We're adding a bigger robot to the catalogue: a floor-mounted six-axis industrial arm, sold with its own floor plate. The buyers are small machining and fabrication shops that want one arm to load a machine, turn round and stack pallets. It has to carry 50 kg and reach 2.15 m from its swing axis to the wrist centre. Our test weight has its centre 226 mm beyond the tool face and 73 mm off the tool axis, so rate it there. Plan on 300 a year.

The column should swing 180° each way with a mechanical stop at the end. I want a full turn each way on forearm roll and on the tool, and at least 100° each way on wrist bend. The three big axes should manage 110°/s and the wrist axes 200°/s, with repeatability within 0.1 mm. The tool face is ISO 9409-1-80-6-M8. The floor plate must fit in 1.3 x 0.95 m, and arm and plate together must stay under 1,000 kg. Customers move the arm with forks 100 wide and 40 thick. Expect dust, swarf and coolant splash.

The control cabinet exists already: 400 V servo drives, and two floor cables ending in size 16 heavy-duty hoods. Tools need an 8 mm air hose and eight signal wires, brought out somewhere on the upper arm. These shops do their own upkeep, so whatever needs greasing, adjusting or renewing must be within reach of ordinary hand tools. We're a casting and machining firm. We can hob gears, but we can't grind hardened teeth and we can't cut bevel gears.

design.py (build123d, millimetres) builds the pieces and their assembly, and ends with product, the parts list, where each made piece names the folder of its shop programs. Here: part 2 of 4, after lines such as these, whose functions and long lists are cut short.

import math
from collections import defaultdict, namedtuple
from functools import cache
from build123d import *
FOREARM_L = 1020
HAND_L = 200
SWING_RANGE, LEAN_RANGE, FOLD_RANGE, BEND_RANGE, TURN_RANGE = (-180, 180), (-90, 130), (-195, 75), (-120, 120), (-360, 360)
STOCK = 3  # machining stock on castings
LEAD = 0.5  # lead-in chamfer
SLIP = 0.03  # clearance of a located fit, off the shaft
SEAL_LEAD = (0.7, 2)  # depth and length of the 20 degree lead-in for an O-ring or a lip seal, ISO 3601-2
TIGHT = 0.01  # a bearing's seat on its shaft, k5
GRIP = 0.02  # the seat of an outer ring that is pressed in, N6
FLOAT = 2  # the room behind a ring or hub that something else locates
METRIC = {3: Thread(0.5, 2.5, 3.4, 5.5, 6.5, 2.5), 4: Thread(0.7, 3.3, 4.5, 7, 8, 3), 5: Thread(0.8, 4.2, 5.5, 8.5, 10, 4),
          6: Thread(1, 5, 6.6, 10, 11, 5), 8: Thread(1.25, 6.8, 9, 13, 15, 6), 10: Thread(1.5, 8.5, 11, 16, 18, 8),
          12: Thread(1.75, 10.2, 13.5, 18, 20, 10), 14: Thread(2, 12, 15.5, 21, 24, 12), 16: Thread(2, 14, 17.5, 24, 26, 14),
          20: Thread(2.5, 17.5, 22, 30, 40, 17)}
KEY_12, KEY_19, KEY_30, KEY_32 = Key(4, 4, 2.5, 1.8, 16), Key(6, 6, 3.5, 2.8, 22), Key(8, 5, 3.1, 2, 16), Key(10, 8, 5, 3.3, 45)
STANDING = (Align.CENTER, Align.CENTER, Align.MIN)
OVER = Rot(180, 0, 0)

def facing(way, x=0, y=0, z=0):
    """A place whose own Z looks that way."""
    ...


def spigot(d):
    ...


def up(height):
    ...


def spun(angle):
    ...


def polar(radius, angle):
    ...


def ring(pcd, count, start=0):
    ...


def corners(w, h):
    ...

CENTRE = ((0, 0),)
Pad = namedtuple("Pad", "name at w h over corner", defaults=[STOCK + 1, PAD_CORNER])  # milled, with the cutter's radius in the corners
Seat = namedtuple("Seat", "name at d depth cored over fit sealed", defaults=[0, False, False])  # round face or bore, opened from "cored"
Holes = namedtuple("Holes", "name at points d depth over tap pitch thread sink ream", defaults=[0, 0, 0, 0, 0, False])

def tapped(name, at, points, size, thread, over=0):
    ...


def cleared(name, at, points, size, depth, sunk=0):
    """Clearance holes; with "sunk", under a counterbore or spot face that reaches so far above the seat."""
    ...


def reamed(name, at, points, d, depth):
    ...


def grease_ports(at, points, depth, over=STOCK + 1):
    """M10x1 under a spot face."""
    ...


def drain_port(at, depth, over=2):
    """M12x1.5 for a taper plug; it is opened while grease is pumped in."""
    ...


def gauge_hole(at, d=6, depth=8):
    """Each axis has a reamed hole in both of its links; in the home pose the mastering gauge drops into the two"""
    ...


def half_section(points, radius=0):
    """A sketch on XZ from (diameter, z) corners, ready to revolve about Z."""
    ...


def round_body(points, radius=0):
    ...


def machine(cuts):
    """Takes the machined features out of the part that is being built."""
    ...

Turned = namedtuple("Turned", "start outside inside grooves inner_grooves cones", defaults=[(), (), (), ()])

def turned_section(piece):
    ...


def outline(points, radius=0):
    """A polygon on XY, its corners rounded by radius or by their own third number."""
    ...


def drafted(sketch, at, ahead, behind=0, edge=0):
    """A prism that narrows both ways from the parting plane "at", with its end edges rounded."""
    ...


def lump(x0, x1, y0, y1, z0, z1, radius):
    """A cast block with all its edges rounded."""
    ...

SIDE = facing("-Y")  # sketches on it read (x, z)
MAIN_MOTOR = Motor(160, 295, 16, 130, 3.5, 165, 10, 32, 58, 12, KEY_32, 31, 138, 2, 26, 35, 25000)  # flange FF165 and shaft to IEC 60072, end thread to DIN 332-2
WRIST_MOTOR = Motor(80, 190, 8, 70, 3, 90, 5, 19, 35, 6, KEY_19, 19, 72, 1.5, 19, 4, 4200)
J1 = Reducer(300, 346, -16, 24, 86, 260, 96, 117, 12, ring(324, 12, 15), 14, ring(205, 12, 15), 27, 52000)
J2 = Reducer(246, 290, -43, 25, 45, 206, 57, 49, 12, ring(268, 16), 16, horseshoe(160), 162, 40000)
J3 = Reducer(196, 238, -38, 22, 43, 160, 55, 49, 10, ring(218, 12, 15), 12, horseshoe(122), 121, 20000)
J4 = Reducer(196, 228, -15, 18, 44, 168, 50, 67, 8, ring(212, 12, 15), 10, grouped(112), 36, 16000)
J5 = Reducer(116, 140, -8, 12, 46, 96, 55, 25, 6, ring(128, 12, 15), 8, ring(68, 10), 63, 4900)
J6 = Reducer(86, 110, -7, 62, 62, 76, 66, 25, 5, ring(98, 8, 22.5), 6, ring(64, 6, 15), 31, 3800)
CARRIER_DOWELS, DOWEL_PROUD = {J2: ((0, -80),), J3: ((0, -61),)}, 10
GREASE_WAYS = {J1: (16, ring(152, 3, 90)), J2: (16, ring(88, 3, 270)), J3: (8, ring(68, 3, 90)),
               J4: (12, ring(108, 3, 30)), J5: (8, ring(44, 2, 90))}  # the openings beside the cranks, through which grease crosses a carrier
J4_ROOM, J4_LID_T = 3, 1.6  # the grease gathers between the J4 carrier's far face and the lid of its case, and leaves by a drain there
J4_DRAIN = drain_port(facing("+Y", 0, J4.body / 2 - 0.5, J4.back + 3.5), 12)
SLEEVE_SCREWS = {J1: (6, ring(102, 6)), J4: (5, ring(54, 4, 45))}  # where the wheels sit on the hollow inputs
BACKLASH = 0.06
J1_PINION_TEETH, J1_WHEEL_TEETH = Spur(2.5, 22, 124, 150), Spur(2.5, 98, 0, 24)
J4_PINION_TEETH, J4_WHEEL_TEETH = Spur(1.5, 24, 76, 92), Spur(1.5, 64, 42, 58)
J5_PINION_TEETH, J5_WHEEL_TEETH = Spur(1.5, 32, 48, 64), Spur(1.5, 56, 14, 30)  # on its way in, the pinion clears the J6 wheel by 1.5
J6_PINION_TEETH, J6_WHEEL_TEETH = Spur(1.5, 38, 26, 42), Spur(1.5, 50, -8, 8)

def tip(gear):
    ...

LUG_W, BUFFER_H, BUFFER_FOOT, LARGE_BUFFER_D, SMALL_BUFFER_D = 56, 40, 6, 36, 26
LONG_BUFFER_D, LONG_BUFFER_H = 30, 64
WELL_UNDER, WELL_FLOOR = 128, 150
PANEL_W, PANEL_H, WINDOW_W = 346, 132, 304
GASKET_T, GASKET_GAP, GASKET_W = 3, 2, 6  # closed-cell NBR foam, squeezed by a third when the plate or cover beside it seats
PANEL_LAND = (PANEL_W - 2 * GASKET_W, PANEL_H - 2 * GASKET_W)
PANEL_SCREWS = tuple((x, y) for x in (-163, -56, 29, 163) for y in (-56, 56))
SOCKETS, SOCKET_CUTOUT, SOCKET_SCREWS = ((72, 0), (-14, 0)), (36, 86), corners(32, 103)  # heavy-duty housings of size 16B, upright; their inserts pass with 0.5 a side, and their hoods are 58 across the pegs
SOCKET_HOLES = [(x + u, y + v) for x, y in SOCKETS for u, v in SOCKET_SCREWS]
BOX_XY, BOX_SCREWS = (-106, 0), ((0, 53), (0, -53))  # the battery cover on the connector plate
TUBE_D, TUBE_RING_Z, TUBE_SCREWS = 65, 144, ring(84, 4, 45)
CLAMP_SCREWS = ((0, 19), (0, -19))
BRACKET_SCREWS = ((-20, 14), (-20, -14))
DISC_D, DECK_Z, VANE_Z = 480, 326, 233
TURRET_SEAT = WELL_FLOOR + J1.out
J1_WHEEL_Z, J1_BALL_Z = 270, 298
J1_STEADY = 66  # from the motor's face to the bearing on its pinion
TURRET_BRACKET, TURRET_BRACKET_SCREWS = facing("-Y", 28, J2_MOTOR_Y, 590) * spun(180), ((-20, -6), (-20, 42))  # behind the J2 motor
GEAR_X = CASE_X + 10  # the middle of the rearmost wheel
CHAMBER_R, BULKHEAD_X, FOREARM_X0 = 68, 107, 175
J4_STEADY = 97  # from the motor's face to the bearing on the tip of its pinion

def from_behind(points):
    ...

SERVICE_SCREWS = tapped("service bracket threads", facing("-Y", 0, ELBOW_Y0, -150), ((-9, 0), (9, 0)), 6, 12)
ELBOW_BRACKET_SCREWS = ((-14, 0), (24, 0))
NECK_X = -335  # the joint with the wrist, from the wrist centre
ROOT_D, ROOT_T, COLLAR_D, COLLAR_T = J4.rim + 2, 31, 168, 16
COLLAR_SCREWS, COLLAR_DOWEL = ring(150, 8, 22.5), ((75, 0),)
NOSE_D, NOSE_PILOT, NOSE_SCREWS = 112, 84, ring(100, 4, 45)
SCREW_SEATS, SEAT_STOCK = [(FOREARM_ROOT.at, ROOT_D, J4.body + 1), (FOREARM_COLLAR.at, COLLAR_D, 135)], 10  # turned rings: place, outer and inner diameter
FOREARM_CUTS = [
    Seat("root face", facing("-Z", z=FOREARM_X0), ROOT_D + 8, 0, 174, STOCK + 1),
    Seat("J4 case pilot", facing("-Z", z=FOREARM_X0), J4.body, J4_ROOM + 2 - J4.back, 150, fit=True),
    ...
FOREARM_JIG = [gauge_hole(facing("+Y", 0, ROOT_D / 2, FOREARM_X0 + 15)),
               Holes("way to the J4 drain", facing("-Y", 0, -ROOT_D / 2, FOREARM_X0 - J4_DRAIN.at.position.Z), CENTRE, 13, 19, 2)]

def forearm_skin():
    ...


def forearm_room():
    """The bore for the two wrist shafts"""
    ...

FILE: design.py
def make_forearm():
    with BuildPart() as forearm:
        add(forearm_skin())
        add(forearm_room(), mode=Mode.SUBTRACT)
        for at, outer, inner in SCREW_SEATS:
            add(at * round_body([(inner, 0), (outer + 2, 0), (outer + 2, SEAT_STOCK), (inner, SEAT_STOCK)]), mode=Mode.SUBTRACT)
        machine(FOREARM_CUTS + FOREARM_JIG)
    return forearm.part


# ---------------------------------------------------------------- wrist
CROSS_X = -140  # the two cross shafts, behind the J5 axis
FORK_GAP, THIN_FACE, THICK_BY = 64, 98, 48  # the cheek that holds the J5 reducer is thicker
THICK_FACE = -THIN_FACE - THICK_BY
# y, radius about J5, radius about the cross shafts
FORK_ROWS = [(THICK_FACE - STOCK, 86, 69), (-105, 94, 82), (-55, 96, 90), (0, 97, 93), (55, 94, 85), (THIN_FACE + STOCK, 86, 69)]
COVER_R, COVER_REAR_R, COVER_H, COVER_RIM, COVER_WALL = 86, 69, 19, 15, 5
COVER_SCREWS = (*[polar(COVER_R - 8, a) for a in (-90, -30, 30, 90)], *[(CROSS_X + x, y) for x, y in (polar(COVER_REAR_R - 8, a) for a in (97, 152, 208, 263))])
Mount = namedtuple("Mount", "d flange screws")  # of a cartridge; its mitre gear passes through the bore
SHORT_MOUNT, LONG_MOUNT = Mount(70, 96, ring(84, 4, 45)), Mount(87, 107, ring(98, 4, 45))
CARTRIDGE_SEAT, SHIM_T = 74, 0.5  # the shim under the flange is chosen from 0.3 to 0.7 to set the mesh
HAND_W, HAND_T, HAND_TOP, HAND_X = 120, 108, -20, 118
J5_BACK_Y = -HAND_W / 2 + 3 - J5.out
CARTRIDGE_AXES = [facing("-Y", CROSS_X, -THICK_BY), facing("+Y", CROSS_X), facing("+Y")]  # J5 cross shaft, J6 cross shaft, J6 pivot shaft
CARTRIDGE_FACES = [(at * up(CARTRIDGE_SEAT - SHIM_T), mount) for at, mount in zip(CARTRIDGE_AXES, (LONG_MOUNT, SHORT_MOUNT, SHORT_MOUNT))]
BELT_AXES = [facing("-Y", y=-THICK_BY), facing("+Y")]  # the driven pulleys, on the J5 axis
TENSIONER, TENSIONER_H = Pos(-78, 18.7, 75), 28  # the foot of each belt's eccentric, and its height under the screw's head
FORK_GREASE = grease_ports(facing("+Y", -265, 61), CENTRE, 16, 8), grease_ports(facing("-Y", -265, -61), CENTRE, 16, 8)
# The grease goes in at the neck, passes both mitre pairs, and leaves beyond them at two drains in the underside
FORK_DRAINS = [drain_port(facing("-Z", CROSS_X + 5, y, z), 46, STOCK + 1) for y, z in ((36, -88), (-80, -85.5))]
FORK_CUTS = [
    *[Pad("cover face", facing(way, -62, y), 320, 200) for way, y in (("-Y", THICK_FACE), ("+Y", THIN_FACE))],
    *[tapped("cover threads", facing(way, 0, y), COVER_SCREWS, 5, 12) for way, y in (("-Y", THICK_FACE), ("+Y", THIN_FACE))],
    Seat("J5 flange seat", facing("-Y", y=J5_BACK_Y + J5.flange), J5.rim + 1, 0, J5.body - 8, 27),
    Seat("J5 case pilot", facing("-Y", y=J5_BACK_Y + J5.flange), J5.body, 37, J5.body - 8, fit=True),
    tapped("J5 case threads", facing("-Y", y=J5_BACK_Y + J5.flange), J5.case_holes, J5.case_screw, 17),
    *[Seat("cartridge face", at, mount.flange + 1, 0, mount.d - 8, STOCK + 2) for at, mount in CARTRIDGE_FACES],
    *[Seat("cartridge bore", at, mount.d, 22, mount.d - 8, fit=True, sealed=True) for at, mount in CARTRIDGE_FACES],
    *[tapped("cartridge threads", at, mount.screws, 5, 12) for at, mount in CARTRIDGE_FACES],
    *[tapped("tensioner thread", at * TENSIONER, CENTRE, 8, 14, STOCK)._replace(sink=20) for at in BELT_AXES],
    *FORK_GREASE,
    Seat("forearm face", facing("-X", NECK_X), COLLAR_D + 8, 0, 98, STOCK + 1),
    Seat("nose pilot", facing("-X", NECK_X), NOSE_D, 17, 98, fit=True),
    tapped("forearm threads", facing("-X", NECK_X), COLLAR_SCREWS, 8, 23),
    reamed("dowel hole", facing("-X", NECK_X), COLLAR_DOWEL, 6, 11)]
FORK_JIG = [gauge_hole(Pos(0, -84, 95)), *FORK_DRAINS]


def oblong(front, rear):
    """Two arcs, about J5 and about the cross shafts, and their tangents."""
    angle = 90 + math.degrees(math.asin((rear - front) / CROSS_X))
    (a, b), (c, d) = polar(front, angle), polar(rear, angle)
    with BuildSketch() as shape:
        with BuildLine():
            ThreePointArc((a, -b), (front, 0), (a, b))
            Line((a, b), (CROSS_X + c, d))
            ThreePointArc((CROSS_X + c, d), (CROSS_X - rear, 0), (CROSS_X + c, -d))
            Line((CROSS_X + c, -d), (a, -b))
        make_face()
    return shape.sketch


@cache
def fork_skin():
    with BuildPart() as skin:
        loft([facing("+Y", y=y) * oblong(front, rear) for y, front, rear in FORK_ROWS])
        with Locations(facing("+X")):
            add(round_body([(0, NECK_X - STOCK), (COLLAR_D, NECK_X - STOCK), (COLLAR_D, NECK_X + 19), (128, NECK_X + 21), (126, -255),
                            (140, -215), (164, -160), (0, -160)], 4))
    return skin.part


@cache
def fork_rooms():
    """The gap in which the hand swings, the mitre chamber and the two belt pockets."""
    with BuildPart() as gap:
        with BuildSketch(Plane.XZ):
            Circle(83)
            for limit in BEND_RANGE:
                Rectangle(220, HAND_T + 18, rotation=limit, align=(Align.MIN, Align.CENTER))
            Rectangle(130, 260, align=(Align.MIN, Align.CENTER))
        extrude(amount=FORK_GAP, both=True)
    with BuildPart() as chamber:
        with Locations(facing("+X")):
            add(round_body([(0, NECK_X - 50), (102, NECK_X - 50), (102, -250), (112, -205), (112, -150), (0, -150)], 6))
        with Locations(facing("+Y", CROSS_X)):
            add(round_body([(0, -135), (81, -135), (81, -106), (94, -106), (94, 53), (64, 53), (64, 90), (0, 90)], 3))
        with Locations(facing("+Y")):
            add(round_body([(0, -135), (J5.rim - 4, -135), (J5.rim - 4, -103), (J5.body - 6, -103), (J5.body - 6, 0),
                            (64, 0), (64, 90), (0, 90)], 3))
    pocket = oblong(COVER_R - COVER_RIM + 1, COVER_REAR_R - COVER_RIM + 1)
    depth = THIN_FACE + 10 - CARTRIDGE_SEAT - STOCK
    return gap.part, chamber.part, drafted(pocket, facing("+Y", y=THICK_FACE - 10), depth), drafted(pocket, facing("-Y", y=THIN_FACE + 10), depth)


def make_wrist_fork():
    with BuildPart() as fork:
        add(fork_skin())
        for room in fork_rooms():
            add(room, mode=Mode.SUBTRACT)
        machine(FORK_CUTS + FORK_JIG)
    return fork.part


COVER_HOLES = cleared("cover screws", up(7), COVER_SCREWS, 5, 7 + STOCK, sunk=COVER_H - 7)
COVER_CUTS = [Pad("joint face", facing("-Z", -62), 320, 200), COVER_HOLES]


@cache
def cover_casting():
    with BuildPart() as cover:
        add(drafted(oblong(COVER_R, COVER_REAR_R), up(-STOCK), COVER_H + STOCK, edge=12))
        add(cover_room(), mode=Mode.SUBTRACT)
    return cover.part


def cover_room():
    return drafted(oblong(COVER_R - COVER_RIM, COVER_REAR_R - COVER_RIM), up(-STOCK), COVER_H + STOCK - COVER_WALL, edge=6)


def make_wrist_cover():
    with BuildPart() as cover:
        add(cover_casting())
        machine(COVER_CUTS)
    return cover.part


CAP_W, CAP_X1, CAP_SEAT, CAP_R, CAP_WALL = 86, 70, 51, 59, 3
CAP_SCREWS = ((-8, 35), (-8, -35), (56, 33), (56, -33))
# The J5 reducer, the hand's mitres and the J6 reducer share one filling: it goes in at the J5 lid and at the hand's port, and leaves at the drains of hand and tool flange.
HAND_GREASE = grease_ports(up(CAP_SEAT), ((88, 22),), 30, 1)
HAND_DRAIN = drain_port(facing("-Z", -10, -12, 0.5 - HAND_T / 2), 20)
PIVOT_BALLS, HAND_BALLS = 36, 44
HAND_CUTS = [
    *[Pad("side face", facing(way, 22, side * HAND_W / 2), 220, 130) for way, side in (("-Y", -1), ("+Y", 1))],
    Seat("J5 carrier pilot", facing("-Y", y=-HAND_W / 2), J5.carrier, 3, 0, fit=True),
    tapped("J5 carrier threads", facing("-Y", y=3 - HAND_W / 2), J5.out_holes, J5.out_screw, 14),
    Holes("grease ways from J5", facing("-Y", y=3 - HAND_W / 2), GREASE_WAYS[J5][1], GREASE_WAYS[J5][0], 26),
    Seat("6910 and lip seal seat", facing("+Y", y=HAND_W / 2), 72 - GRIP, HAND_W / 2 - PIVOT_BALLS, 60, fit=True, sealed=True),
    Pad("J6 face", facing("+X", HAND_X), 150, 140, STOCK + 3),
    Seat("J6 case pilot", facing("+X", HAND_X), J6.body, 1 - J6.back, 68, fit=True, sealed=True),
    Seat("mouth of the 6205 seat", facing("+X", 60), 69, 0, 42, 6),
    Seat("6205 seat", facing("+X", 60), 52, 60 - HAND_BALLS + FLOAT, 42, fit=True),  # the J6 reducer locates the hand shaft
    Seat("way for the mitre gear", facing("+X", HAND_BALLS - FLOAT), 48, 16, 42),
    tapped("J6 case threads", facing("+X", HAND_X), J6.case_holes, J6.case_screw, 12),
    Pad("cap face", Pos(40, 0, CAP_SEAT), 200, 140, 5),
    tapped("cap threads", up(CAP_SEAT), CAP_SCREWS, 4, 8),
    HAND_GREASE]
HAND_JIG = [HAND_DRAIN, Holes("grease ways from J6", facing("+X", 60), ring(62, 2), 5, 30),
            gauge_hole(Pos(0, -50, CAP_SEAT)), gauge_hole(facing("-Y", 105, -HAND_W / 2))]


@cache
def hand_skin():
    with BuildSketch() as side:
        with Locations((HAND_TOP, 0)):
            Circle(HAND_T / 2)
            Rectangle(HAND_X + STOCK + 2 - HAND_TOP, HAND_T, align=(Align.MIN, Align.CENTER))
    return drafted(side.sketch, SIDE, HAND_W / 2 + STOCK, HAND_W / 2 + STOCK, edge=5)


@cache
def hand_room():
    """The mitre chamber with its three openings"""
    with BuildPart() as room:
        with BuildSketch(Plane.XZ):
            with Locations((-12, 0)):
                RectangleRounded(98, 76, 30)
        extrude(amount=33, both=True)
        fillet(room.edges().filter_by(Axis.Y, reverse=True), 5)
        with Locations(facing("+Y")):
            Cylinder(31, 95, align=STANDING)
        with Locations(facing("+X")):
            add(round_body([(0, 20), (44, 20), (44, 63), (72, 63), (76, 160), (0, 160)], 3))
        add(lump(-14, 30, -24, 24, 10, 90, 8))
    return room.part


def make_tilting_body():
    with BuildPart() as body:
        add(hand_skin())
        add(hand_room(), mode=Mode.SUBTRACT)
        machine(HAND_CUTS + HAND_JIG)
    return body.part


CAP_HOLES = cleared("cap screws", up(CAP_SEAT + 4), CAP_SCREWS, 4, 4, sunk=5)


def make_wrist_cap():
    with BuildPart() as cap:
        with BuildSketch(Plane.XZ):
            with Locations((HAND_TOP, 0)):
                Circle(CAP_R)
                Circle(CAP_R - CAP_WALL, mode=Mode.SUBTRACT)
                Rectangle(CAP_R, CAP_R, align=(Align.MAX, Align.MIN), mode=Mode.INTERSECT)
            with Locations((HAND_TOP, CAP_SEAT)):
                Rectangle(CAP_X1 - HAND_TOP, CAP_R - CAP_SEAT, align=Align.MIN)
        extrude(amount=CAP_W / 2, both=True)
        fillet(cap.edges().filter_by(Axis.Z).group_by(Axis.X)[-1] + cap.edges().filter_by(Axis.X).group_by(Axis.Z)[0], 16)
        machine([CAP_HOLES])
    return cap.part


# ---------------------------------------------------------------- gears, shafts and their housings, all
def tooth_gaps(gear):
    """What the hob takes out between involute teeth of 20 degrees, one of which stands on X."""
    pitch, pressure, step = gear.module * gear.teeth / 2, math.radians(20), 360 / gear.teeth
    base, root, top = pitch * math.cos(pressure), pitch - 1.25 * gear.module, pitch + 1.2 * gear.module

    def half_gap(radius):
        roll = math.acos(min(base / radius, 1))
        return math.degrees((math.pi * gear.module / 2 + BACKLASH) / (2 * pitch) - math.tan(pressure) + pressure + math.tan(roll) - roll)

    foot = max(base, root)
    with BuildPart() as gap:
        with BuildSketch(up(gear.low)):
            with BuildLine():
                for side in (-1, 1):
                    ThreePointArc([polar(r, side * half_gap(r)) for r in (foot, (foot + top) / 2, top)])
                    if foot > root:
                        Line([polar(r, side * half_gap(foot)) for r in (root, foot)])
                for r in (root, top):
                    Line(polar(r, -half_gap(r)), polar(r, half_gap(r)))
            make_face()
        extrude(amount=gear.high - gear.low)
    return [spun((k + 0.5) * step) * gap.part.solid() for k in range(gear.teeth)]


Keyway = namedtuple("Keyway", "bore key low high")
Gear = namedtuple("Gear", "blank teeth keyway cuts", defaults=[()])


def hub_keyway(way):
    return lump(0, way.bore / 2 + way.key.hub, -way.key.w / 2, way.key.w / 2, way.low, way.high, 0)


def key_place(d, key, z):
    """The floor of a key's seat, on the +X side of a shaft along Z."""
    return Plane((d / 2 - key.sunk, 0, z), x_dir=(0, 0, 1), z_dir=(1, 0, 0)).location


@cache
def make_key(key):
    with BuildPart() as part:
        with BuildSketch():
            SlotOverall(key.length, key.w)
        extrude(amount=key.h)
    return part.part


def wrist_pinion(teeth, *journal):
    outside = [(32, teeth.low), (tip(teeth), teeth.high), *journal]
    blank = Turned(4, outside, [(19, 37), (METRIC[WRIST_MOTOR.end_screw].clear, outside[-1][1])], inner_grooves=[(25.6, 32, 37)])
    return Gear(blank, teeth, Keyway(19, KEY_19, 4, 33))


# The two long pinions run in a bearing of their own, which takes the tooth force off the motor.
J1_PINION_SEAT = 120
J1_PINION = Gear(Turned(5, [(48, J1_STEADY), (50 + TIGHT, J1_STEADY + 12), (54, 124), (tip(J1_PINION_TEETH), 150)],
                        [(32, 62), (METRIC[MAIN_MOTOR.end_screw].clear, J1_PINION_SEAT), (METRIC[MAIN_MOTOR.end_screw].sink, 150)],
                        [(48, 108, 124)], [(40.4, 55, 62)]), J1_PINION_TEETH, Keyway(32, KEY_32, 5, 56))
J4_PINION = wrist_pinion(J4_PINION_TEETH, (18, J4_STEADY), (15 + TIGHT, J4_STEADY + 7))
J5_PINION, J6_PINION = wrist_pinion(J5_PINION_TEETH), wrist_pinion(J6_PINION_TEETH)
J1_WHEEL = Gear(Turned(0, [(tip(J1_WHEEL_TEETH), 24), (86, 28), (80 + TIGHT, 38)], [(J1.bore - 1, 2), (68, 38)]), J1_WHEEL_TEETH, None,
                [cleared("sleeve screws", up(17), SLEEVE_SCREWS[J1][1], 6, 17, sunk=7)])
WHEEL_SEAL = 58  # the back of the lip seal in the J4 wheel, which keeps the gear case's grease out of the forearm
J4_WHEEL = Gear(Turned(42, [(tip(J4_WHEEL_TEETH), 58), (76, 64)], [(42, WHEEL_SEAL), (39, 62), (J4.bore - 1, 64)], cones=[(42, J4_WHEEL_TEETH.low, 0.4, 1)]),
                J4_WHEEL_TEETH, None, [cleared("sleeve screws", facing("-Z", z=42), SLEEVE_SCREWS[J4][1], 5, 20)])
J5_WHEEL = Gear(Turned(14, [(tip(J5_WHEEL_TEETH), 30), (42, 40.4)], [(30, 40.4)]), J5_WHEEL_TEETH, Keyway(30, KEY_30, 14, 40.4))
J6_WHEEL = Gear(Turned(-12, [(20, -8), (tip(J6_WHEEL_TEETH), 8)], [(12, 8)]), J6_WHEEL_TEETH, Keyway(12, KEY_12, -12, 8))


def spur_gear(gear):
    with BuildPart() as part:
        revolve(turned_section(gear.blank), Axis.Z)
        if gear.keyway:
            add(hub_keyway(gear.keyway), mode=Mode.SUBTRACT)
        machine(gear.cuts)
        add(tooth_gaps(gear.teeth), mode=Mode.SUBTRACT, clean=False)
    return part.part


def make_j1_pinion():
    return spur_gear(J1_PINION)


def make_j1_centre_gear():
    return spur_gear(J1_WHEEL)


def make_j4_pinion():
    return spur_gear(J4_PINION)


def make_j4_wheel():
    return spur_gear(J4_WHEEL)


def make_j5_pinion():
    return spur_gear(J5_PINION)


def make_j5_wheel():
    return spur_gear(J5_WHEEL)


def make_j6_pinion():
    return spur_gear(J6_PINION)


def make_j6_wheel():
    return spur_gear(J6_WHEEL)


# Shafts: key seats are (diameter, key, z). In the wrist z counts from the apex of the mitre pair, in the forearm from GEAR_X.
Shaft = namedtuple("Shaft", "blank keys cuts", defaults=[(), ()])
APEX = FOREARM_L + CROSS_X - GEAR_X
MITRE_FRONT, MITRE_BACK, BIG_FRONT, BIG_SEAT, BIG_BACK = 17, 36, 38, 50, 76
CENTRE_BALLS, STEADY_Z = 41, 160  # the centre shaft's locating bearing, between a shoulder and a circlip in the tube mitre, and its steady bearing in the tube
# The two driving mitres bear on their shim packs alone, which are chosen with a gauge: the tube's end and the centre shaft's shoulder stand back from them.
TUBE_END, CENTRE_SHOULDER = BIG_SEAT + FLOAT, MITRE_BACK + 1
PULLEY_Z, PULLEY_W, PULLEY_TEETH, BELT_PITCH, BELT_W = 85, 20, 34, 5, 15
PULLEY_D = round(PULLEY_TEETH * BELT_PITCH / math.pi - 1.14, 2)  # HTD 5M
GROOVE_W, GROOVE_DEPTH, GROOVE_LIP = 3.2, 2.2, 0.45
# The steel hubs of J5 and J6 go warm onto ground seats, p5 in H6. At the least interference, 0.007, friction carries 20 N m without play; the peaks are 13.3 and 10.1.
GEAR_SEAT = 12.02
CROSS_BACK = BIG_FRONT + MITRE_BACK - MITRE_FRONT  # the back of the cross mitre
LONG_BACK = CROSS_BACK - THICK_BY  # the same, in the long cartridge's own frame
TUBE_SHIM, HAND_SHIM = 3, 1  # the shim packs behind the tube mitre and the hand's mitre
OUTER_BALLS, SEAL_Z, SEAL_W, SEAL_D, MOUTH_Z = 64, 76, 7, 35, 84  # in a cartridge: the outer bearing, and the lip seal that keeps the grease off the belt
CROSS_TRACK = 14.95  # hardened and plunge-ground; the seal is pushed on over a fitting sleeve, which covers key seat and shoulder
PULLEY_END = PULLEY_Z + PULLEY_W - 1  # a shaft ends short of its hub, so that the end washer clamps the hub
SEAL_TRACK = 31.9  # hardened and plunge-ground at both ends of the drawn tube; the rear seal is pushed on over a fitting sleeve
BELT_BACK, ROLLER_D, ROLLER_THROW = 1.7, 32, 2
ROLLER = TENSIONER * Pos(-ROLLER_THROW, 0)  # at mid throw; the eccentric sets the belt's path from 458.5 to 461.6
CARTRIDGE_RING_Z = 68


def ring_groove(d, z):
    """For an O-ring of 2 mm on a spigot that goes into a bore of d: squeezed by a fifth, filled to 73%."""
    return d - 3.2, z - 1.35, z + 1.35


def end_thread(way, z):
    return tapped("end thread", facing(way, z=z), CENTRE, 4, 10)


def cross_shaft(back):
    """For a mitre gear whose back lies at that z."""
    blank = Turned(back - 18, [(GEAR_SEAT, back), (15 + TIGHT, back + 11), (19, OUTER_BALLS), (15 + TIGHT, OUTER_BALLS + 9), (CROSS_TRACK, PULLEY_Z), (GEAR_SEAT, PULLEY_END)])
    return Shaft(blank, [(12, KEY_12, back - 9), (12, KEY_12, (PULLEY_Z + PULLEY_END) / 2)], [end_thread("-Z", back - 18), end_thread("+Z", PULLEY_END)])


def cartridge(back, mount, nose, *cones):
    blank = Turned(back - 0.5, [*nose, (mount.d - SLIP, CARTRIDGE_SEAT), (mount.flange, 80), (44, MOUTH_Z)], [(28, back + 2), (32, SEAL_Z), (SEAL_D, MOUTH_Z)],
                   [ring_groove(mount.d, CARTRIDGE_RING_Z)], [(33.7, OUTER_BALLS + 9, OUTER_BALLS + 10.3)], [SEAL_MOUTH, *cones])
    return Shaft(blank, cuts=[cleared("flange screws", up(80), mount.screws, 5, 6)])


SEAL_MOUTH = (SEAL_D, MOUTH_Z, 0.4, 1)
CROSS_SHAFT, LONG_CROSS_SHAFT = cross_shaft(MITRE_BACK), cross_shaft(LONG_BACK)
PIVOT_SHOULDER = PIVOT_BALLS + 12 + 1  # 1 clear of the hand's 6910, whose inner ring floats on the cartridge; 0.8 with the thinnest shim
CARTRIDGE = cartridge(MITRE_BACK, SHORT_MOUNT, [(50 - SLIP, PIVOT_SHOULDER), (55, 62)], (55, PIVOT_SHOULDER, 1.2, 3))
LONG_CARTRIDGE = cartridge(LONG_BACK, LONG_MOUNT, [(44, 60)])
HAND_SHAFT = Shaft(Turned(18, [(GEAR_SEAT, MITRE_BACK + HAND_SHIM), (25 + TIGHT, HAND_BALLS + 15), (30, 64), (20, HAND_X + J6.back), (GEAR_SEAT, 135)]),
                   [(12, KEY_12, 27), (12, KEY_12, 123)], [end_thread("-Z", 18), end_thread("+Z", 135)])
TUBE_SHAFT = Shaft(Turned(10, [(30 - SLIP, 41), (30 + TIGHT, 49), (SEAL_TRACK, WHEEL_SEAL + FLOAT), (32, APEX - BIG_BACK - 26),
                               (SEAL_TRACK, APEX - BIG_BACK - 9), (30 + TIGHT, APEX - TUBE_END)],
                          [(20, APEX - TUBE_END)], [(28.6, 12.4, 14), (28.6, 40.4, 42)], cones=[(20, 10, 1, 1)]),
                   [(30, KEY_30, 27), (30, KEY_30, APEX - TUBE_END - 10)], [reamed("6702 seat", facing("-Z", z=10), CENTRE, 21, STEADY_Z)])
# On its three ball bearings the centre shaft would whirl at 5300 rpm: twice the 2625 rpm of the tube that carries it, and three times its own 1810.
STEADY_PASS = 14.9  # the steady bearing slides over this to its seat
CENTRE_SHAFT = Shaft(Turned(-24, [(10 + TIGHT, -16), (GEAR_SEAT, 8), (STEADY_PASS, STEADY_Z - 1), (15 + TIGHT, STEADY_Z + 4), (17, APEX - CENTRE_BALLS - 7),
                                  (15 + TIGHT, APEX - CENTRE_SHOULDER), (GEAR_SEAT, APEX - 18)], grooves=[(11.5, -13.1, -12)], cones=[(17, STEADY_Z + 4, 0.1, 0.1)]),
                     [(12, KEY_12, -2), (12, KEY_12, APEX - 27)], [end_thread("+Z", APEX - 18)])
LID_Z, LID_RIM = -J5_BACK_Y - THICK_BY, 13
LID_GREASE = grease_ports(up(MOUTH_Z - 1), ((0, 40),), 18, 1)
J5_LID = Shaft(Turned(LID_Z, [(J5.rim, LID_Z + LID_RIM), (108, MOUTH_Z)], [(J5.body, LID_Z + 0.5 - J5.back), (100, SEAL_Z - 2), (28, SEAL_Z), (SEAL_D, MOUTH_Z)],
                      cones=[(J5.body, LID_Z, *SEAL_LEAD), SEAL_MOUTH]),
               cuts=[cleared("J5 case screws", up(LID_Z + LID_RIM), J5.case_holes, J5.case_screw, LID_RIM), LID_GREASE])
NOSE_SEAT, NOSE_SEAL = CROSS_X - NECK_X, BIG_BACK + 21
NOSE = Shaft(Turned(BIG_BACK - 5, [(60, NOSE_SEAT - 10), (spigot(NOSE_D), NOSE_SEAT), (NOSE_PILOT - SLIP, NOSE_SEAT + 6)],
                    [(47, BIG_BACK + 9), (42, NOSE_SEAL), (36, NOSE_SEAL + 6), (44, NOSE_SEAT + 6)], inner_grooves=[(49.5, BIG_BACK - 1.85, BIG_BACK)]),
             cuts=[cleared("flange screws", up(NOSE_SEAT), NOSE_SCREWS, 5, 10)])
TUBE_Z0, TUBE_Z1, TUBE_BORE = WELL_UNDER - 6, DECK_Z + 8, 58
BARB_D, BARB_Z, GUIDE_L = TUBE_BORE + 1, 11, 16  # each cable guide snaps into a groove of the tube; at -25 C its barb still catches by 0.37
GUIDE_SLOTS, GUIDE_SLOT_W, GUIDE_SLOT_L = 12, 8, 15.5  # they part the guide's skirt into fingers, so that it goes in by hand
CABLE_TUBE = Shaft(Turned(TUBE_Z0, [(98, WELL_UNDER), (TUBE_D + 1 - SLIP, WELL_FLOOR), (TUBE_D, TUBE_Z1)], [(TUBE_BORE, TUBE_Z1)], [ring_groove(TUBE_D + 1, TUBE_RING_Z)],
                          [(BARB_D + 0.4, *sorted((end + way * (BARB_Z - 0.2), end + way * GUIDE_L))) for end, way in ((TUBE_Z0, 1), (TUBE_Z1, -1))],
                          cones=[(TUBE_D, TUBE_Z1, 2, 5.5)]),  # lead-in for the lip seal, ISO 6194-1
                   cuts=[cleared("flange screws", facing("-Z", z=TUBE_Z0), TUBE_SCREWS, 5, 6)])
CABLE_GUIDE = Shaft(Turned(-GUIDE_L, [(BARB_D, 0), (68, 12)], [(52, 12)], [(TUBE_BORE - 0.1, -BARB_Z, 0)],
                           cones=[(52, 12, 6, 13), (52, -GUIDE_L, 1, 4), (BARB_D, -GUIDE_L, 1, 3)]))
LARGE_BUFFER, SMALL_BUFFER, LONG_BUFFER = (Shaft(Turned(0, [(d, h)], [(METRIC[8].clear, BUFFER_FOOT), (METRIC[8].sink, h)], cones=[(d, h, (d - 22) / 2, 4)]))
                                           for d, h in ((LARGE_BUFFER_D, BUFFER_H), (SMALL_BUFFER_D, BUFFER_H), (LONG_BUFFER_D, LONG_BUFFER_H)))

# Tool face to ISO 9409-1-80-6-M8
FLANGE_BACK = HAND_X + J6.out
TOOL_SCREWS, TOOL_DOWEL = ring(80, 6, 30), ((40, 0),)
FLANGE_SCREWS = cleared("J6 carrier screws", up(HAND_L - 8), J6.out_holes, J6.out_screw, 8, sunk=8)  # they hold 430 N m by friction; the peak is 250
FLANGE_DRAIN, FLANGE_GAUGE = drain_port(up(HAND_L - 6), 18, 0), gauge_hole(facing("-X", -50, 0, HAND_L - 8))

TOOL_FLANGE = Shaft(Turned(FLANGE_BACK - 2, [(100, HAND_L)]),  # it is the lid of the J6 grease chamber
                    cuts=[Seat("carrier pilot", facing("-Z", z=FLANGE_BACK - 2), J6.carrier, 2, 0, fit=True), Seat("tool pilot", up(HAND_L), 50, 6, 0, fit=True),
                          FLANGE_SCREWS, tapped("tool threads", up(HAND_L), TOOL_SCREWS, 8, 21), reamed("dowel hole", up(HAND_L), TOOL_DOWEL, 8, 10),
                          FLANGE_DRAIN, FLANGE_GAUGE])


def round_piece(piece):
    with BuildPart() as part:
        revolve(turned_section(piece.blank), Axis.Z)
        for d, key, z in piece.keys:
            with Locations(key_place(d, key, z)):
                add(make_key(key), mode=Mode.SUBTRACT)
        machine(piece.cuts)
    return part.part


def make_cross_shaft():
    return round_piece(CROSS_SHAFT)


def make_hand_shaft():
    return round_piece(HAND_SHAFT)


def make_tube_shaft():
    return round_piece(TUBE_SHAFT)


def make_centre_shaft():
    return round_piece(CENTRE_SHAFT)


def make_long_cross_shaft():
    return round_piece(LONG_CROSS_SHAFT)


def make_cartridge():
    return round_piece(CARTRIDGE)


def make_long_cartridge():
    return round_piece(LONG_CARTRIDGE)


def flange_shim(mount):
    with BuildPart() as shim:
        with BuildSketch():
            Circle(mount.flange / 2)
            Circle(mount.d / 2 + 0.5, mode=Mode.SUBTRACT)
            with Locations(*mount.screws):
                Circle(METRIC[5].clear / 2, mode=Mode.SUBTRACT)
        extrude(amount=SHIM_T)
    return shim.part


def make_cartridge_shim():
    return flange_shim(SHORT_MOUNT)


def make_long_cartridge_shim():
    return flange_shim(LONG_MOUNT)


def make_j5_lid():
    return round_piece(J5_LID)


def make_cable_guide():
    with BuildPart() as guide:
        add(round_piece(CABLE_GUIDE))
        with BuildSketch(Plane.XY.offset(-GUIDE_L)), PolarLocations(TUBE_BORE / 2, GUIDE_SLOTS):
            Rectangle(2 * GUIDE_SLOT_W, GUIDE_SLOT_W)
        extrude(amount=GUIDE_SLOT_L, mode=Mode.SUBTRACT)
    return guide.part


def make_large_buffer():
    return round_piece(LARGE_BUFFER)


def make_long_buffer():
    return round_piece(LONG_BUFFER)


def make_small_buffer():
    return round_piece(SMALL_BUFFER)


def make_shaft_nose():
    return round_piece(NOSE)


def make_cable_tube():
    return round_piece(CABLE_TUBE)


def make_tool_flange():
    return round_piece(TOOL_FLANGE)


# ---------------------------------------------------------------- test weight, along Z from the wrist centre
POST_END, WEIGHT_T, STRAP_T = 375, 148, 15
CORE_W, CORE_L = 56, 180
BLOCK_W, BLOCK_L, BLOCK_Z, BLOCK_OFFSET = 82, 250, 310, -128
STRAP_X0, STRAP_X1 = -166, 20
CORE_BOLTS = tuple((0, POST_END + z) for z in (25, 90, 155))
BLOCK_BOLTS = tuple((BLOCK_OFFSET + x, POST_END + z) for x in (-18, 18) for z in (18, 130))
LOAD_CENTRE = (-73, 0, 426)
POST_SCREWS = cleared("tool screws", up(HAND_L + 28), TOOL_SCREWS, 8, 28, sunk=12)


def make_test_weight():
    """The tester's weight: a post and a core, with an offset block between two bolted straps."""
    with BuildPart() as weight:
        revolve(turned_section(Turned(HAND_L - 5, [(50 - SLIP, HAND_L), (108, HAND_L + 40), (64, POST_END + 1)])), Axis.Z)
        machine([POST_SCREWS])
        add(lump(-CORE_W / 2, CORE_W / 2, -WEIGHT_T / 2, WEIGHT_T / 2, POST_END, POST_END + CORE_L, 2))
        add(lump(BLOCK_OFFSET - BLOCK_W / 2, BLOCK_OFFSET + BLOCK_W / 2, -WEIGHT_T / 2, WEIGHT_T / 2, BLOCK_Z, BLOCK_Z + BLOCK_L, 2))
        for side, bolts in ((-1, CORE_BOLTS + BLOCK_BOLTS), (1, from_behind(CORE_BOLTS + BLOCK_BOLTS))):
            inner, outer = side * WEIGHT_T / 2, side * (WEIGHT_T / 2 + STRAP_T)
            add(lump(STRAP_X0, STRAP_X1, min(inner, outer), max(inner, outer), POST_END, POST_END + CORE_L, 0))
            with Locations(facing("+Y" if side > 0 else "-Y", y=outer)), Locations(*bolts):
                add(make_screw(16, 10))
    return weight.part


# ---------------------------------------------------------------- connector plate, battery board and brackets
PANEL_T, SHEET_T, BEND_R = 4, 3, 3
BOARD_XY, BOARD_W, BOARD_H, BOARD_T, BOARD_SCREWS = (BOX_XY[0], -12), 56, 52, 1.6, corners(47, 43)
STANDOFF_D, STANDOFF_L = 4.2, 10
PLUG_WINDOW_XY, PLUG_WINDOW = (BOX_XY[0], 5), (26, 18)  # the pack plugs in from outside, under its cover
BOX_W, BOX_H, BOX_T, BOX_CORNER, BOX_LUG = 60, 84, 22, 5, 6
BAR_AT, BAR_W, BAR_L, BAR_H, BAR_WAYS, BAR_PITCH, BAR_SCREWS = Pos(29, 0) * OVER, 10, 82, 8, 8, 7.5, ((0, 36), (0, -36))
SERVICE_INLETS, FITTING_D = ((134, 22), (134, -22)), 16  # air and signals for the tool, in bulkhead fittings with an M16x1.5 thread
BASE_BRACKET = Pos(-40, 10) * OVER  # on the connector plate, so that the harness is clamped outside and goes in with it
PANEL_THREADS = [tapped("socket threads", up(PANEL_T), SOCKET_HOLES, 4, 6), tapped("battery cover threads", Pos(*BOX_XY, PANEL_T), BOX_SCREWS, 4, 6),
                 tapped("earth bar threads", BAR_AT * OVER * up(PANEL_T), BAR_SCREWS, 4, 6), tapped("bracket threads", BASE_BRACKET * OVER * up(PANEL_T), BRACKET_SCREWS, 6, 7)]


def panel_flat():
    with BuildSketch() as flat:
        RectangleRounded(PANEL_W, PANEL_H, 6)
        with Locations(*SOCKETS):
            RectangleRounded(*SOCKET_CUTOUT, 2, mode=Mode.SUBTRACT)
        with Locations(*PANEL_SCREWS):
            Circle(METRIC[5].clear / 2, mode=Mode.SUBTRACT)
        with Locations(BOARD_XY), Locations(*BOARD_SCREWS):
            Circle(STANDOFF_D / 2, mode=Mode.SUBTRACT)
        with Locations(*SERVICE_INLETS):
            Circle(SERVICE_HOLE_D / 2, mode=Mode.SUBTRACT)
        with Locations(PLUG_WINDOW_XY):
            RectangleRounded(*PLUG_WINDOW, 4, mode=Mode.SUBTRACT)
    return flat.sketch


def make_connector_plate():
    with BuildPart() as panel:
        extrude(panel_flat(), PANEL_T)
        chamfer(panel.faces().sort_by(Axis.Z)[-1].outer_wire().edges(), LEAD)
        machine(PANEL_THREADS)
    return panel.part


def gasket(w, h, corner=0):
    """A frame of foam round a land of that size."""
    with BuildPart() as frame:
        with BuildSketch():
            RectangleRounded(w + 2 * GASKET_W, h + 2 * GASKET_W, corner + GASKET_W)
            add(outline(corners(w, h), corner), mode=Mode.SUBTRACT)
        extrude(amount=GASKET_T)
    return frame.part


def make_panel_gasket():
    return gasket(*PANEL_LAND)


def make_battery_gasket():
    return gasket(BOX_W, BOX_H, BOX_CORNER)


def make_battery_board():
    with BuildPart() as board:
        with BuildSketch():
            Rectangle(BOARD_W, BOARD_H)
            with Locations(*BOARD_SCREWS):
                Circle(1.6, mode=Mode.SUBTRACT)
        extrude(amount=BOARD_T)
    return board.part


PACK_W, PACK_H, PACK_T, PACK_Y = 52, 30, 15, -24


def make_battery_cover():
    with BuildPart() as cover:
        with BuildSketch():
            RectangleRounded(BOX_W, BOX_H, BOX_CORNER)
        extrude(amount=BOX_T)
        fillet(cover.faces().sort_by(Axis.Z)[-1].edges(), 3)
        with BuildSketch():
            RectangleRounded(BOX_W + 2 * GASKET_W + 4, BOX_H + 2 * GASKET_W + 4, BOX_CORNER + GASKET_W + 2)
            SlotCenterToCenter(2 * BOX_SCREWS[0][1], 12, rotation=90)
            with Locations(*BOX_SCREWS):
                Circle(METRIC[4].clear / 2, mode=Mode.SUBTRACT)
        extrude(amount=BOX_LUG)
        add(up(GASKET_GAP - GASKET_T) * make_battery_gasket(), mode=Mode.SUBTRACT)
        with Locations((0, PACK_Y)):
            Box(PACK_W + 0.6, PACK_H + 0.6, PACK_T + 0.3, align=STANDING, mode=Mode.SUBTRACT)
        add(lump(-20, 20, PACK_Y - 10, BOX_H / 2 - 2.5, 0, BOX_T - 2.5, 0), mode=Mode.SUBTRACT)
    return cover.part


# An angle: the foot lies on XY from x = -foot, and the leg rises with its outer face on x = 0. Each clamp sits at (y, z), turned by "skew".
Angle = namedtuple("Angle", "foot leg y0 y1 screws clamps skew")
BASE_ANGLE = Angle(32, 150, -28, 28, BRACKET_SCREWS, [(0, 135)], 90)
TURRET_ANGLE = Angle(32, 190, -16, 52, TURRET_BRACKET_SCREWS, [(0, 60), (0, 160)], 0)
SERVICE_ANGLE = Angle(68, 70, -10, 52, [(x - 50, y) for x, y in SERVICE_SCREWS.points], [], 0)
SERVICE_HOLES, SERVICE_HOLE_D = ((34, 23), (34, 53)), FITTING_D + 0.4


def clamps_on(angle):
    return [facing("+X", 0, *spot) * spun(angle.skew) for spot in angle.clamps]


def angle_bracket(angle):
    with BuildPart() as bracket:
        with BuildSketch(facing("-Y", y=angle.y1)):
            add(outline([(-angle.foot, 0), (0, 0, BEND_R + SHEET_T), (0, angle.leg), (-SHEET_T, angle.leg), (-SHEET_T, SHEET_T, BEND_R), (-angle.foot, SHEET_T)]))
        extrude(amount=angle.y1 - angle.y0)
        with Locations(*angle.screws):
            Hole(METRIC[6].clear / 2)
        if angle.clamps:
            with Locations(clamps_on(angle)), Locations(*CLAMP_SCREWS):
                Hole(METRIC[6].clear / 2)
        else:
            with Locations(facing("+X")), Locations(*SERVICE_HOLES):
                Hole(SERVICE_HOLE_D / 2)
    return bracket.part


def make_base_bracket():
    return angle_bracket(BASE_ANGLE)


def make_turret_bracket():
    return angle_bracket(TURRET_ANGLE)


def make_service_bracket():
    return angle_bracket(SERVICE_ANGLE)


ELBOW_CLAMP = Pos(-84, 34, SHEET_T) * spun(-90)


def make_elbow_bracket():
    with BuildPart() as bracket:
        with BuildSketch():
            add(outline([(36, -11), (36, 11), (-30, 11), (-54, 48), (-113, 48), (-113, 16), (-70, -11)], 6))
            with Locations(*ELBOW_BRACKET_SCREWS):
                Circle(METRIC[6].clear / 2, mode=Mode.SUBTRACT)
        extrude(amount=SHEET_T)
        with Locations(ELBOW_CLAMP), Locations(*CLAMP_SCREWS):
            Hole(METRIC[6].clear / 2)
    return bracket.part


# ---------------------------------------------------------------- bought units
def face_groove(bore, cord):
    """An O-ring's groove under z = 0, for a squeeze of a fifth."""
    return round_body([(bore - 0.4 * cord, 1), (bore - 0.4 * cord, -0.8 * cord), (bore + 2.4 * cord, -0.8 * cord), (bore + 2.4 * cord, 1)])


def motor_joints(m):
    """Where the stator ends and where the brake ends."""
    cap = round(m.size / 6.4)
    return cap + round(m.size / 2.7) - m.length, cap - m.length


def motor_section(m):
    with BuildSketch() as section:
        Rectangle(m.size - 4, m.size - 4)
        with PolarLocations(m.pcd / 2 + m.screw, 4, 45):
            RectangleRounded(4 * m.screw, 4 * m.screw, m.screw, rotation=45, mode=Mode.SUBTRACT)
    return section.sketch


def motor_sockets(m):
    """Mouths of the angled power and encoder sockets: they look toward the flange, on the wrist motors to the rear."""
    way = OVER if m is WRIST_MOTOR else Pos()
    return [Pos(m.size / 2 + 0.7 * m.plug, side * 0.75 * m.plug, sum(motor_joints(m)) / 2) * way * up(1.2 * m.plug) for side in (1, -1)]


@cache
def make_motor_stator(m):
    back = motor_joints(m)[0]
    with BuildPart() as stator:
        with BuildSketch() as flange:
            Rectangle(m.size, m.size)
            chamfer(flange.vertices(), m.screw)
            with Locations(*ring(m.pcd, 4, 45)):
                Circle(METRIC[m.screw].clear / 2, mode=Mode.SUBTRACT)
        extrude(amount=-m.flange)
        extrude(up(back) * motor_section(m), -back - m.flange)
        Cylinder(spigot(m.pilot) / 2, m.pilot_h, align=STANDING)
        chamfer(stator.edges().sort_by(Axis.Z)[-1], LEAD)
        journal, gap = m.shaft + 6.1, m.size / 2 + 1
        add(round_body([(0, back), (journal, back), (journal, back + 10), (gap, back + 10), (gap, -m.flange - 8), (journal, -m.flange - 8),
                        (journal, m.pilot_h), (0, m.pilot_h)]), mode=Mode.SUBTRACT)
        add(face_groove(m.oring, m.cord), mode=Mode.SUBTRACT)
    return stator.part


@cache
def make_motor_rotor(m):
    """Shaft with magnets, brake disc and code disc."""
    back, tail = motor_joints(m)
    journal, magnets = m.shaft + 6, m.size / 2
    with BuildPart() as rotor:
        revolve(turned_section(Turned(tail - 7, [(m.size * 0.3, tail - 4), (10, back - 14), (m.size * 0.6, back - 9), (journal, back + 12), (magnets, -m.flange - 10),
                                                 (journal, m.pilot_h + 1), (m.shaft - 0.02, m.shaft_l)])), Axis.Z)
        with Locations(key_place(m.shaft, m.key, m.key_z)):
            add(make_key(m.key), mode=Mode.SUBTRACT)
        with Locations(up(m.shaft_l)):
            Hole(m.end_screw / 2, 2.5 * m.end_screw)
    return rotor.part


@cache
def make_motor_brake(m):
    """The rear housing with the brake and the two angled sockets."""
    back, tail = motor_joints(m)
    with BuildPart() as brake:
        extrude(up(tail) * motor_section(m), back - tail)
        chamfer(brake.faces().sort_by(Axis.Z)[0].edges() + brake.faces().sort_by(Axis.Z)[-1].edges(), 1)
        add(round_body([(0, tail), (11, tail), (11, back - 14.5), (m.size * 0.6 + 2, back - 14.5), (m.size * 0.6 + 2, back), (0, back)]), mode=Mode.SUBTRACT)
        with Locations(up(tail) * OVER), Locations(*corners(0.4 * m.size, 0.8 * m.size)):  # the tie screws
            add(make_screw(m.end_screw // 2, 4))
        with Locations(motor_sockets(m)):
            add(lump(-m.plug, m.plug / 2, -m.plug / 2, m.plug / 2, -1.7 * m.plug, -0.7 * m.plug, 3))
            Cylinder(m.plug / 2 - 1, m.plug, align=(Align.CENTER, Align.CENTER, Align.MAX))
    return brake.part


@cache
def make_motor_encoder(m):
    tail, d = motor_joints(m)[1], m.size * 0.65
    with BuildPart() as encoder:
        revolve(half_section([(0, -m.length), (d - 10, -m.length), (d, 5 - m.length), (d, tail), (d * 0.6, tail), (d * 0.6, tail - 8), (0, tail - 8)]), Axis.Z)
    return encoder.part


WET_SPIGOTS = (J1, J2, J3, J5, J6)  # these cases close a grease chamber, with an O-ring ahead of their screws
CARRIER_ORINGS = {J1: 176, J2: 112, J3: 82, J4: 138, J5: 82, J6: 40}  # between grease and screws; the heads of J4's and J5's screws lie in the grease


@cache
def make_reducer_case(r):
    inner, middle = r.carrier + 0.2, (r.back + r.end) / 2
    outside = [(spigot(r.body), 0), (r.rim, r.flange)] + [(spigot(r.body), r.end)] * (r.end > r.flange)
    lid = [(r.bore, r.back - J4_ROOM), (inner + 6, r.back + 10)] * (r is J4)  # with its own seal, it keeps the grease out of the forearm
    with BuildPart() as case:
        revolve(turned_section(Turned(r.back - (J4_ROOM + J4_LID_T) * bool(lid), outside, [*lid, (inner, middle - 10), (inner - 12, middle + 10), (inner, r.end)],
                                      [ring_groove(r.body, r.back / 2)] * (r in WET_SPIGOTS))), Axis.Z)
        with Locations(up(r.flange)), Locations(*r.case_holes):
            if r is J6:
                CounterBoreHole(METRIC[r.case_screw].clear / 2, 4.75, 6)
            else:
                Hole((r.case_screw if r is J4 else METRIC[r.case_screw].clear) / 2)
        if lid:
            with Locations(J4_DRAIN.at):
                Hole(J4_DRAIN.tap / 2, J4_DRAIN.depth)
    return case.part


INPUT_BALLS = (8, 18)


def input_bearing(r):
    """The bearing that holds a reducer's input in its carrier."""
    return up(INPUT_BALLS[0]) * make_ring(r.bore - 3, r.bore + 7, INPUT_BALLS[1] - INPUT_BALLS[0])


@cache
def make_reducer_carrier(r):
    """Output carrier with the discs and cranks that it holds."""
    middle = (r.back + r.end) / 2
    with BuildPart() as carrier:
        revolve(turned_section(Turned(r.back, [(spigot(r.carrier), middle - 10.1), (r.carrier - 12, middle + 10.1), (spigot(r.carrier), r.out)], [(r.bore, r.out)],
                                      inner_grooves=[(r.bore + 7.2, INPUT_BALLS[0] - 0.1, INPUT_BALLS[1] + 0.1)])), Axis.Z)
        with Locations(up(r.out)):
            add(face_groove(CARRIER_ORINGS[r], 2), mode=Mode.SUBTRACT)
            if r in CARRIER_DOWELS:
                with Locations(*CARRIER_DOWELS[r]):
                    Hole(6, 28 - DOWEL_PROUD)
            if r in GREASE_WAYS:
                with Locations(*GREASE_WAYS[r][1]):
                    Hole(GREASE_WAYS[r][0] / 2)
        if r is J5:
            with Locations(facing("-Z", z=r.back)), Locations(*r.out_holes):
                CounterBoreHole(METRIC[r.out_screw].clear / 2, 7, 9)
        else:
            with Locations(up(r.out)), Locations(*r.out_holes):
                Hole(r.out_screw / 2, 2 * r.out_screw)
    return carrier.part


J1_SLEEVE = (TURRET_SEAT - J1_WHEEL_Z - 2, J1.out - 2)
J4_SLEEVE = (J4.back - J4_ROOM - J4_LID_T, FOREARM_X0 - GEAR_X - 62)


def make_reducer_sleeve(r, span, bore):
    """The hollow input of the J1 and J4 reducers."""
    size, points = SLEEVE_SCREWS[r]
    with BuildPart() as sleeve:
        revolve(turned_section(Turned(span[0], [(r.bore - 1 - SLIP, span[1])], [(bore, span[1])])), Axis.Z)
        add(input_bearing(r))
        with Locations(up(span[r is J4])), Locations(*points):
            Hole(size / 2, 14)
    return sleeve.part


INPUT_SEAT = 80


def make_input_gear(length):
    """The input gear of the J2 and J3 reducers, on the motor's shaft."""
    screw = METRIC[MAIN_MOTOR.end_screw]
    with BuildPart() as gear:
        revolve(turned_section(Turned(5, [(48, length)], [(32, 60), (screw.clear, INPUT_SEAT), (screw.sink, length)])), Axis.Z)
        add(hub_keyway(Keyway(32, KEY_32, 5, 58)), mode=Mode.SUBTRACT)
    return gear.part


def make_j5_input():
    """Along the cartridges' Z, so that its pulley lies in line with the cross shaft's."""
    with BuildPart() as crank:
        add(round_piece(Shaft(Turned(14, [(J5.bore - 1, 73), (CROSS_TRACK, PULLEY_Z), (GEAR_SEAT, PULLEY_END)]), CROSS_SHAFT.keys[1:], CROSS_SHAFT.cuts[1:])))
        add(up(LID_Z) * OVER * input_bearing(J5))
    return crank.part


J6_INPUT_SEAT = 25


def make_j6_input():
    """A screw from the output side draws the hand shaft against its face."""
    with BuildPart() as crank:
        revolve(turned_section(Turned(J6.back, [(J6.bore - 1, J6.end)], [(12, 20), (METRIC[4].clear, J6_INPUT_SEAT), (METRIC[4].sink, J6.end)])), Axis.Z)
        add(input_bearing(J6))
        add(hub_keyway(Keyway(12, KEY_12, J6.back, 20)), mode=Mode.SUBTRACT)
    return crank.part


# The shop has no bevel gear generator: the mitre gears come from a gear maker.
# The big pair runs at 11.5 m/s, and has lapped spiral teeth; the small pairs, at 4.3 m/s, have straight ones.
Mitre = namedtuple("Mitre", "module teeth face spiral")
SMALL_MITRE, BIG_MITRE = Mitre(2.5, 18, 8, 0), Mitre(3, 28, 14, 35)
SPIRAL_LEAD = 600


def mitre_gear(m, front, hub, bore, keyway, hand=1):
    """A mitre gear with its apex at the origin and the middle of a tooth on X; hub and bore are (diameter, z) corners, and hand is 1 right or -1 left."""
    cone = m.module * m.teeth / math.sqrt(2)
    toe = 1 - m.face / cone

    def spot(scale, height):
        return math.sqrt(2) * scale * (cone + height * m.module), scale * (cone - height * m.module) / math.sqrt(2)

    def gap(scale):
        plane = Plane((scale * cone / math.sqrt(2), 0, scale * cone / math.sqrt(2)), x_dir=(0, 1, 0), z_dir=(-1, 0, -1))
        flank = [(0.42, -1.25), (0.58, -0.6), (0.82, 0), (1.12, 0.6), (1.5, 1.2)]
        sweep_angle = hand * math.degrees(math.sqrt(2) * math.tan(math.radians(m.spiral)) * math.log(2 * scale / (1 + toe)))
        return spun(sweep_angle) * plane.location * outline([(side * w * m.module * scale, h * m.module * scale) for side in (1, -1) for w, h in flank[::side]])

    with BuildPart() as cutter:
        steps = 3 if m.spiral else 1
        loft([gap(toe - 0.05 + (1.1 - toe) * k / steps) for k in range(steps + 1)])
    with BuildPart() as gear:
        rim = spot(toe, -1.5)
        revolve(half_section([(rim[0] - 2, front), rim, spot(toe, 1), spot(0.97, 1), spot(1, 0.4), spot(1, -1.6), *hub, *bore]), Axis.Z)
        add(hub_keyway(keyway), mode=Mode.SUBTRACT)
        with PolarLocations(0, m.teeth, 180 / m.teeth):
            add(cutter.part, mode=Mode.SUBTRACT, clean=False)
    return gear.part


def make_small_mitre():
    return mitre_gear(SMALL_MITRE, MITRE_FRONT, [(26, 27), (26, MITRE_BACK)], [(12, MITRE_BACK), (12, MITRE_FRONT)], Keyway(12, KEY_12, 10, MITRE_BACK))


SET_SCREW_AT = facing("+Y", 0, 23, TUBE_END + 10)


def make_tube_mitre():
    """It is pressed onto the ground tube, which centres it and the bearing in it."""
    seat, bore = BEARINGS["6902"][1] - 0.005, 30 - TIGHT  # K6 and N6
    back, floor, clip = BIG_BACK - TUBE_SHIM, CENTRE_BALLS + 7, CENTRE_BALLS - 1.3
    inside = [(bore, back), (bore, BIG_SEAT), (24.5, BIG_SEAT), (24.5, floor), (seat, floor),
              (seat, CENTRE_BALLS), (29.4, CENTRE_BALLS), (29.4, clip), (seat, clip), (seat, BIG_FRONT)]
    with BuildPart() as gear:
        add(mitre_gear(BIG_MITRE, BIG_FRONT, [(45, 48), (45, back)], inside, Keyway(30, KEY_30, BIG_SEAT, back), -1))
        with Locations(SET_SCREW_AT):
            Hole(2.5, 10)
    return gear.part


def make_cross_mitre():
    return mitre_gear(BIG_MITRE, BIG_FRONT, [(34, 48), (26, CROSS_BACK)], [(12, CROSS_BACK), (12, BIG_FRONT)], Keyway(12, KEY_12, 30, CROSS_BACK))


def make_pulley():
    """One flange; the two pulleys of a belt face opposite ways."""
    with BuildPart() as pulley:
        revolve(turned_section(Turned(0, [(59, 2), (26, PULLEY_W)])), Axis.Z)
        with BuildSketch(up(2)) as teeth:
            Circle(PULLEY_D / 2)
            with PolarLocations(PULLEY_D / 2, PULLEY_TEETH):
                SlotOverall(2 * GROOVE_DEPTH, GROOVE_W, mode=Mode.SUBTRACT)
            fillet([v for v in teeth.vertices() if math.hypot(v.X, v.Y) > PULLEY_D / 2 - 0.1], GROOVE_LIP)
        extrude(amount=PULLEY_W - 4)
        Hole(6)
        add(hub_keyway(Keyway(12, KEY_12, 0, PULLEY_W)), mode=Mode.SUBTRACT)
    return pulley.part


def belt_loop(depth):
    """Round both pulleys and under the roller, at that depth into the belt's back."""
    x, y, _ = ROLLER.position
    r, s = PULLEY_D / 2 + depth, ROLLER_D / 2 + BELT_BACK - depth
    with BuildSketch() as loop:
        with BuildLine():
            on_roller = []
            for centre, side in ((Vector(), 1), (Vector(CROSS_X, 0), -1)):
                reach = Vector(x, y) - centre
                normal = Vector(polar(1, math.degrees(math.atan2(reach.Y, reach.X) - side * math.acos((r + s) / reach.length))))
                on_roller.append(Vector(x, y) - s * normal)
                ThreePointArc(centre + (0, -r), centre + (side * r, 0), centre + r * normal)
                Line(centre + r * normal, on_roller[-1])
            ThreePointArc(on_roller[0], (x, y - s), on_roller[1])
            Line((0, -r), (CROSS_X, -r))
        make_face()
    return loop.sketch


def make_belt():
    """Drawn by its back; the teeth lie in the pulleys' grooves"""
    with BuildPart() as belt:
        extrude(belt_loop(BELT_BACK) - belt_loop(0), BELT_W, dir=(0, 0, 1))
    return belt.part


def make_tensioner_eccentric():
    """Foot and eccentric with the inner race; its hexagon stands above pulleys and rim, where a ring spanner holds it while the screw is locked."""
    with BuildPart() as eccentric:
        Cylinder(9, 10, align=STANDING)
        with Locations((-ROLLER_THROW, 0)):
            add(round_body([(0, 10), (21, 10), (21, 15), (24, 15), (24, 25), (21, 25), (21, 30), (0, 30)]))
        with BuildSketch(up(30)):
            RegularPolygon(9.5, 6, major_radius=False)
        extrude(amount=6)
        with Locations(up(36)):
            CounterBoreHole(METRIC[8].clear / 2, 7, 36 - TENSIONER_H)
    return eccentric.part


def make_tensioner_roller():
    return round_body([(21.1, 11), (ROLLER_D, 11), (ROLLER_D, 29), (21.1, 29), (21.1, 25.05), (24.1, 25.05), (24.1, 14.95), (21.1, 14.95)])


BEARINGS = {"6816": (80, 100, 10), "6910": (50, 72, 12), "6906": (30, 47, 9), "6806": (30, 42, 7), "6205": (25, 52, 15),
            "6002": (15, 32, 9), "6902": (15, 28, 7), "6702": (15, 21, 4), "6000": (10, 26, 8)}
CLEARANCES = {"6902": "-C3", "6702": "-C3"}  # their press fits would take up the normal radial clearance


@cache
def make_ring(bore, outside, width):
    with BuildPart() as part:
        Cylinder(outside / 2, width, align=STANDING)
        Hole(bore / 2)
    return part.part


def raceway(number, play, inset):
    bore, outside, width = BEARINGS[number]
    land, groove = bore + 0.32 * (outside - bore) + play, bore + 0.18 * (outside - bore) + play
    return [(land, inset), (land, 0.3 * width), (groove, 0.38 * width), (groove, 0.62 * width), (land, 0.7 * width), (land, width - inset)]


def inner_ring(number):
    bore, outside, width = BEARINGS[number]
    return round_body([(bore, width), (bore, 0), *raceway(number, 0, 0)])


@cache
def outer_ring(number):
    """With the balls and the two shields, which lie back from its faces."""
    bore, outside, width = BEARINGS[number]
    land = outside - 0.3 * (outside - bore)
    return round_body([(land, 0.3), (land, 0), (outside, 0), (outside, width), (land, width), (land, width - 0.3), *raceway(number, 0.1, 0.3)[::-1]])


def make_lip_seal(bore, outside, width):
    return round_body([(bore + 2, 0), (outside, 0), (outside, width), (outside - 3, width), (outside - 3, 1.5), (bore + 4, 1.5),
                       (bore + 3, width - 1), (bore, width - 1), (bore, width - 2.5)])


@cache
def make_circlip(bore, outside, width):
    with BuildPart() as clip:
        add(make_ring(bore, outside, width))
        Box(bore / 6, outside, 3 * width, align=(Align.CENTER, Align.MIN, Align.CENTER), mode=Mode.SUBTRACT)
    return clip.part


@cache
def make_screw(size, length, head=None):
    """ISO 4762; with its own head (diameter, height, socket), a screw plug."""
    d, h, socket = head or (METRIC[size].head, size, METRIC[size].socket)
    with BuildPart() as screw:
        revolve(half_section([(0, -length), (size - 1, -length), (size, 0.5 - length), (size, 0), (d, 0), (d, 0.9 * h), (d - 0.2 * h, h), (0, h)]), Axis.Z)
        with BuildSketch(up(h)):
            RegularPolygon(socket / 2, 6, major_radius=False)
        extrude(amount=-0.55 * h, mode=Mode.SUBTRACT)
    return screw.part


@cache
def make_pin(d, low, high):
    with BuildPart() as pin:
        revolve(turned_section(Turned(low, [(d, high)])), Axis.Z)
    return pin.part


# A diamond pin's head bears on two lands that look along Y. Along X its hole may lie d x (d - head) / (2 x land) off either way: 0.06 on the small one, 0.15 on the large one.
Diamond = namedtuple("Diamond", "d length head land")
SMALL_DIAMOND, LARGE_DIAMOND = Diamond(6, 20, 5.98, 1), Diamond(12, 28, 11.95, 2)


def make_diamond_pin(pin):
    width = 2 * pin.d / 3
    apex = math.sqrt(pin.head ** 2 - pin.land ** 2) / 2 * width / (width - pin.land)
    with BuildPart() as part:
        revolve(turned_section(Turned(0, [(pin.d + TIGHT, pin.length / 2), (pin.head, pin.length)])), Axis.Z)  # an m6 shank, pressed into H7
        with BuildSketch(up(pin.length)):
            Circle(pin.d)
            Polygon((width / 2, 0), (0, apex), (-width / 2, 0), (0, -apex), mode=Mode.SUBTRACT)
        extrude(amount=-pin.length / 2, mode=Mode.SUBTRACT)
    return part.part


def make_drain_plug():
    with BuildPart() as plug:
        add(make_pin(12, -10, 0))
        with BuildSketch():
            RegularPolygon(3, 6, major_radius=False)
        extrude(amount=-5, mode=Mode.SUBTRACT)
    return plug.part


CLAMP_W, CONDUIT_D, BUNDLE_D = 26, 34.5, 24
CLIP_D, CLIP_EYE = 14, (18, 12)  # for the tool's hose and cable
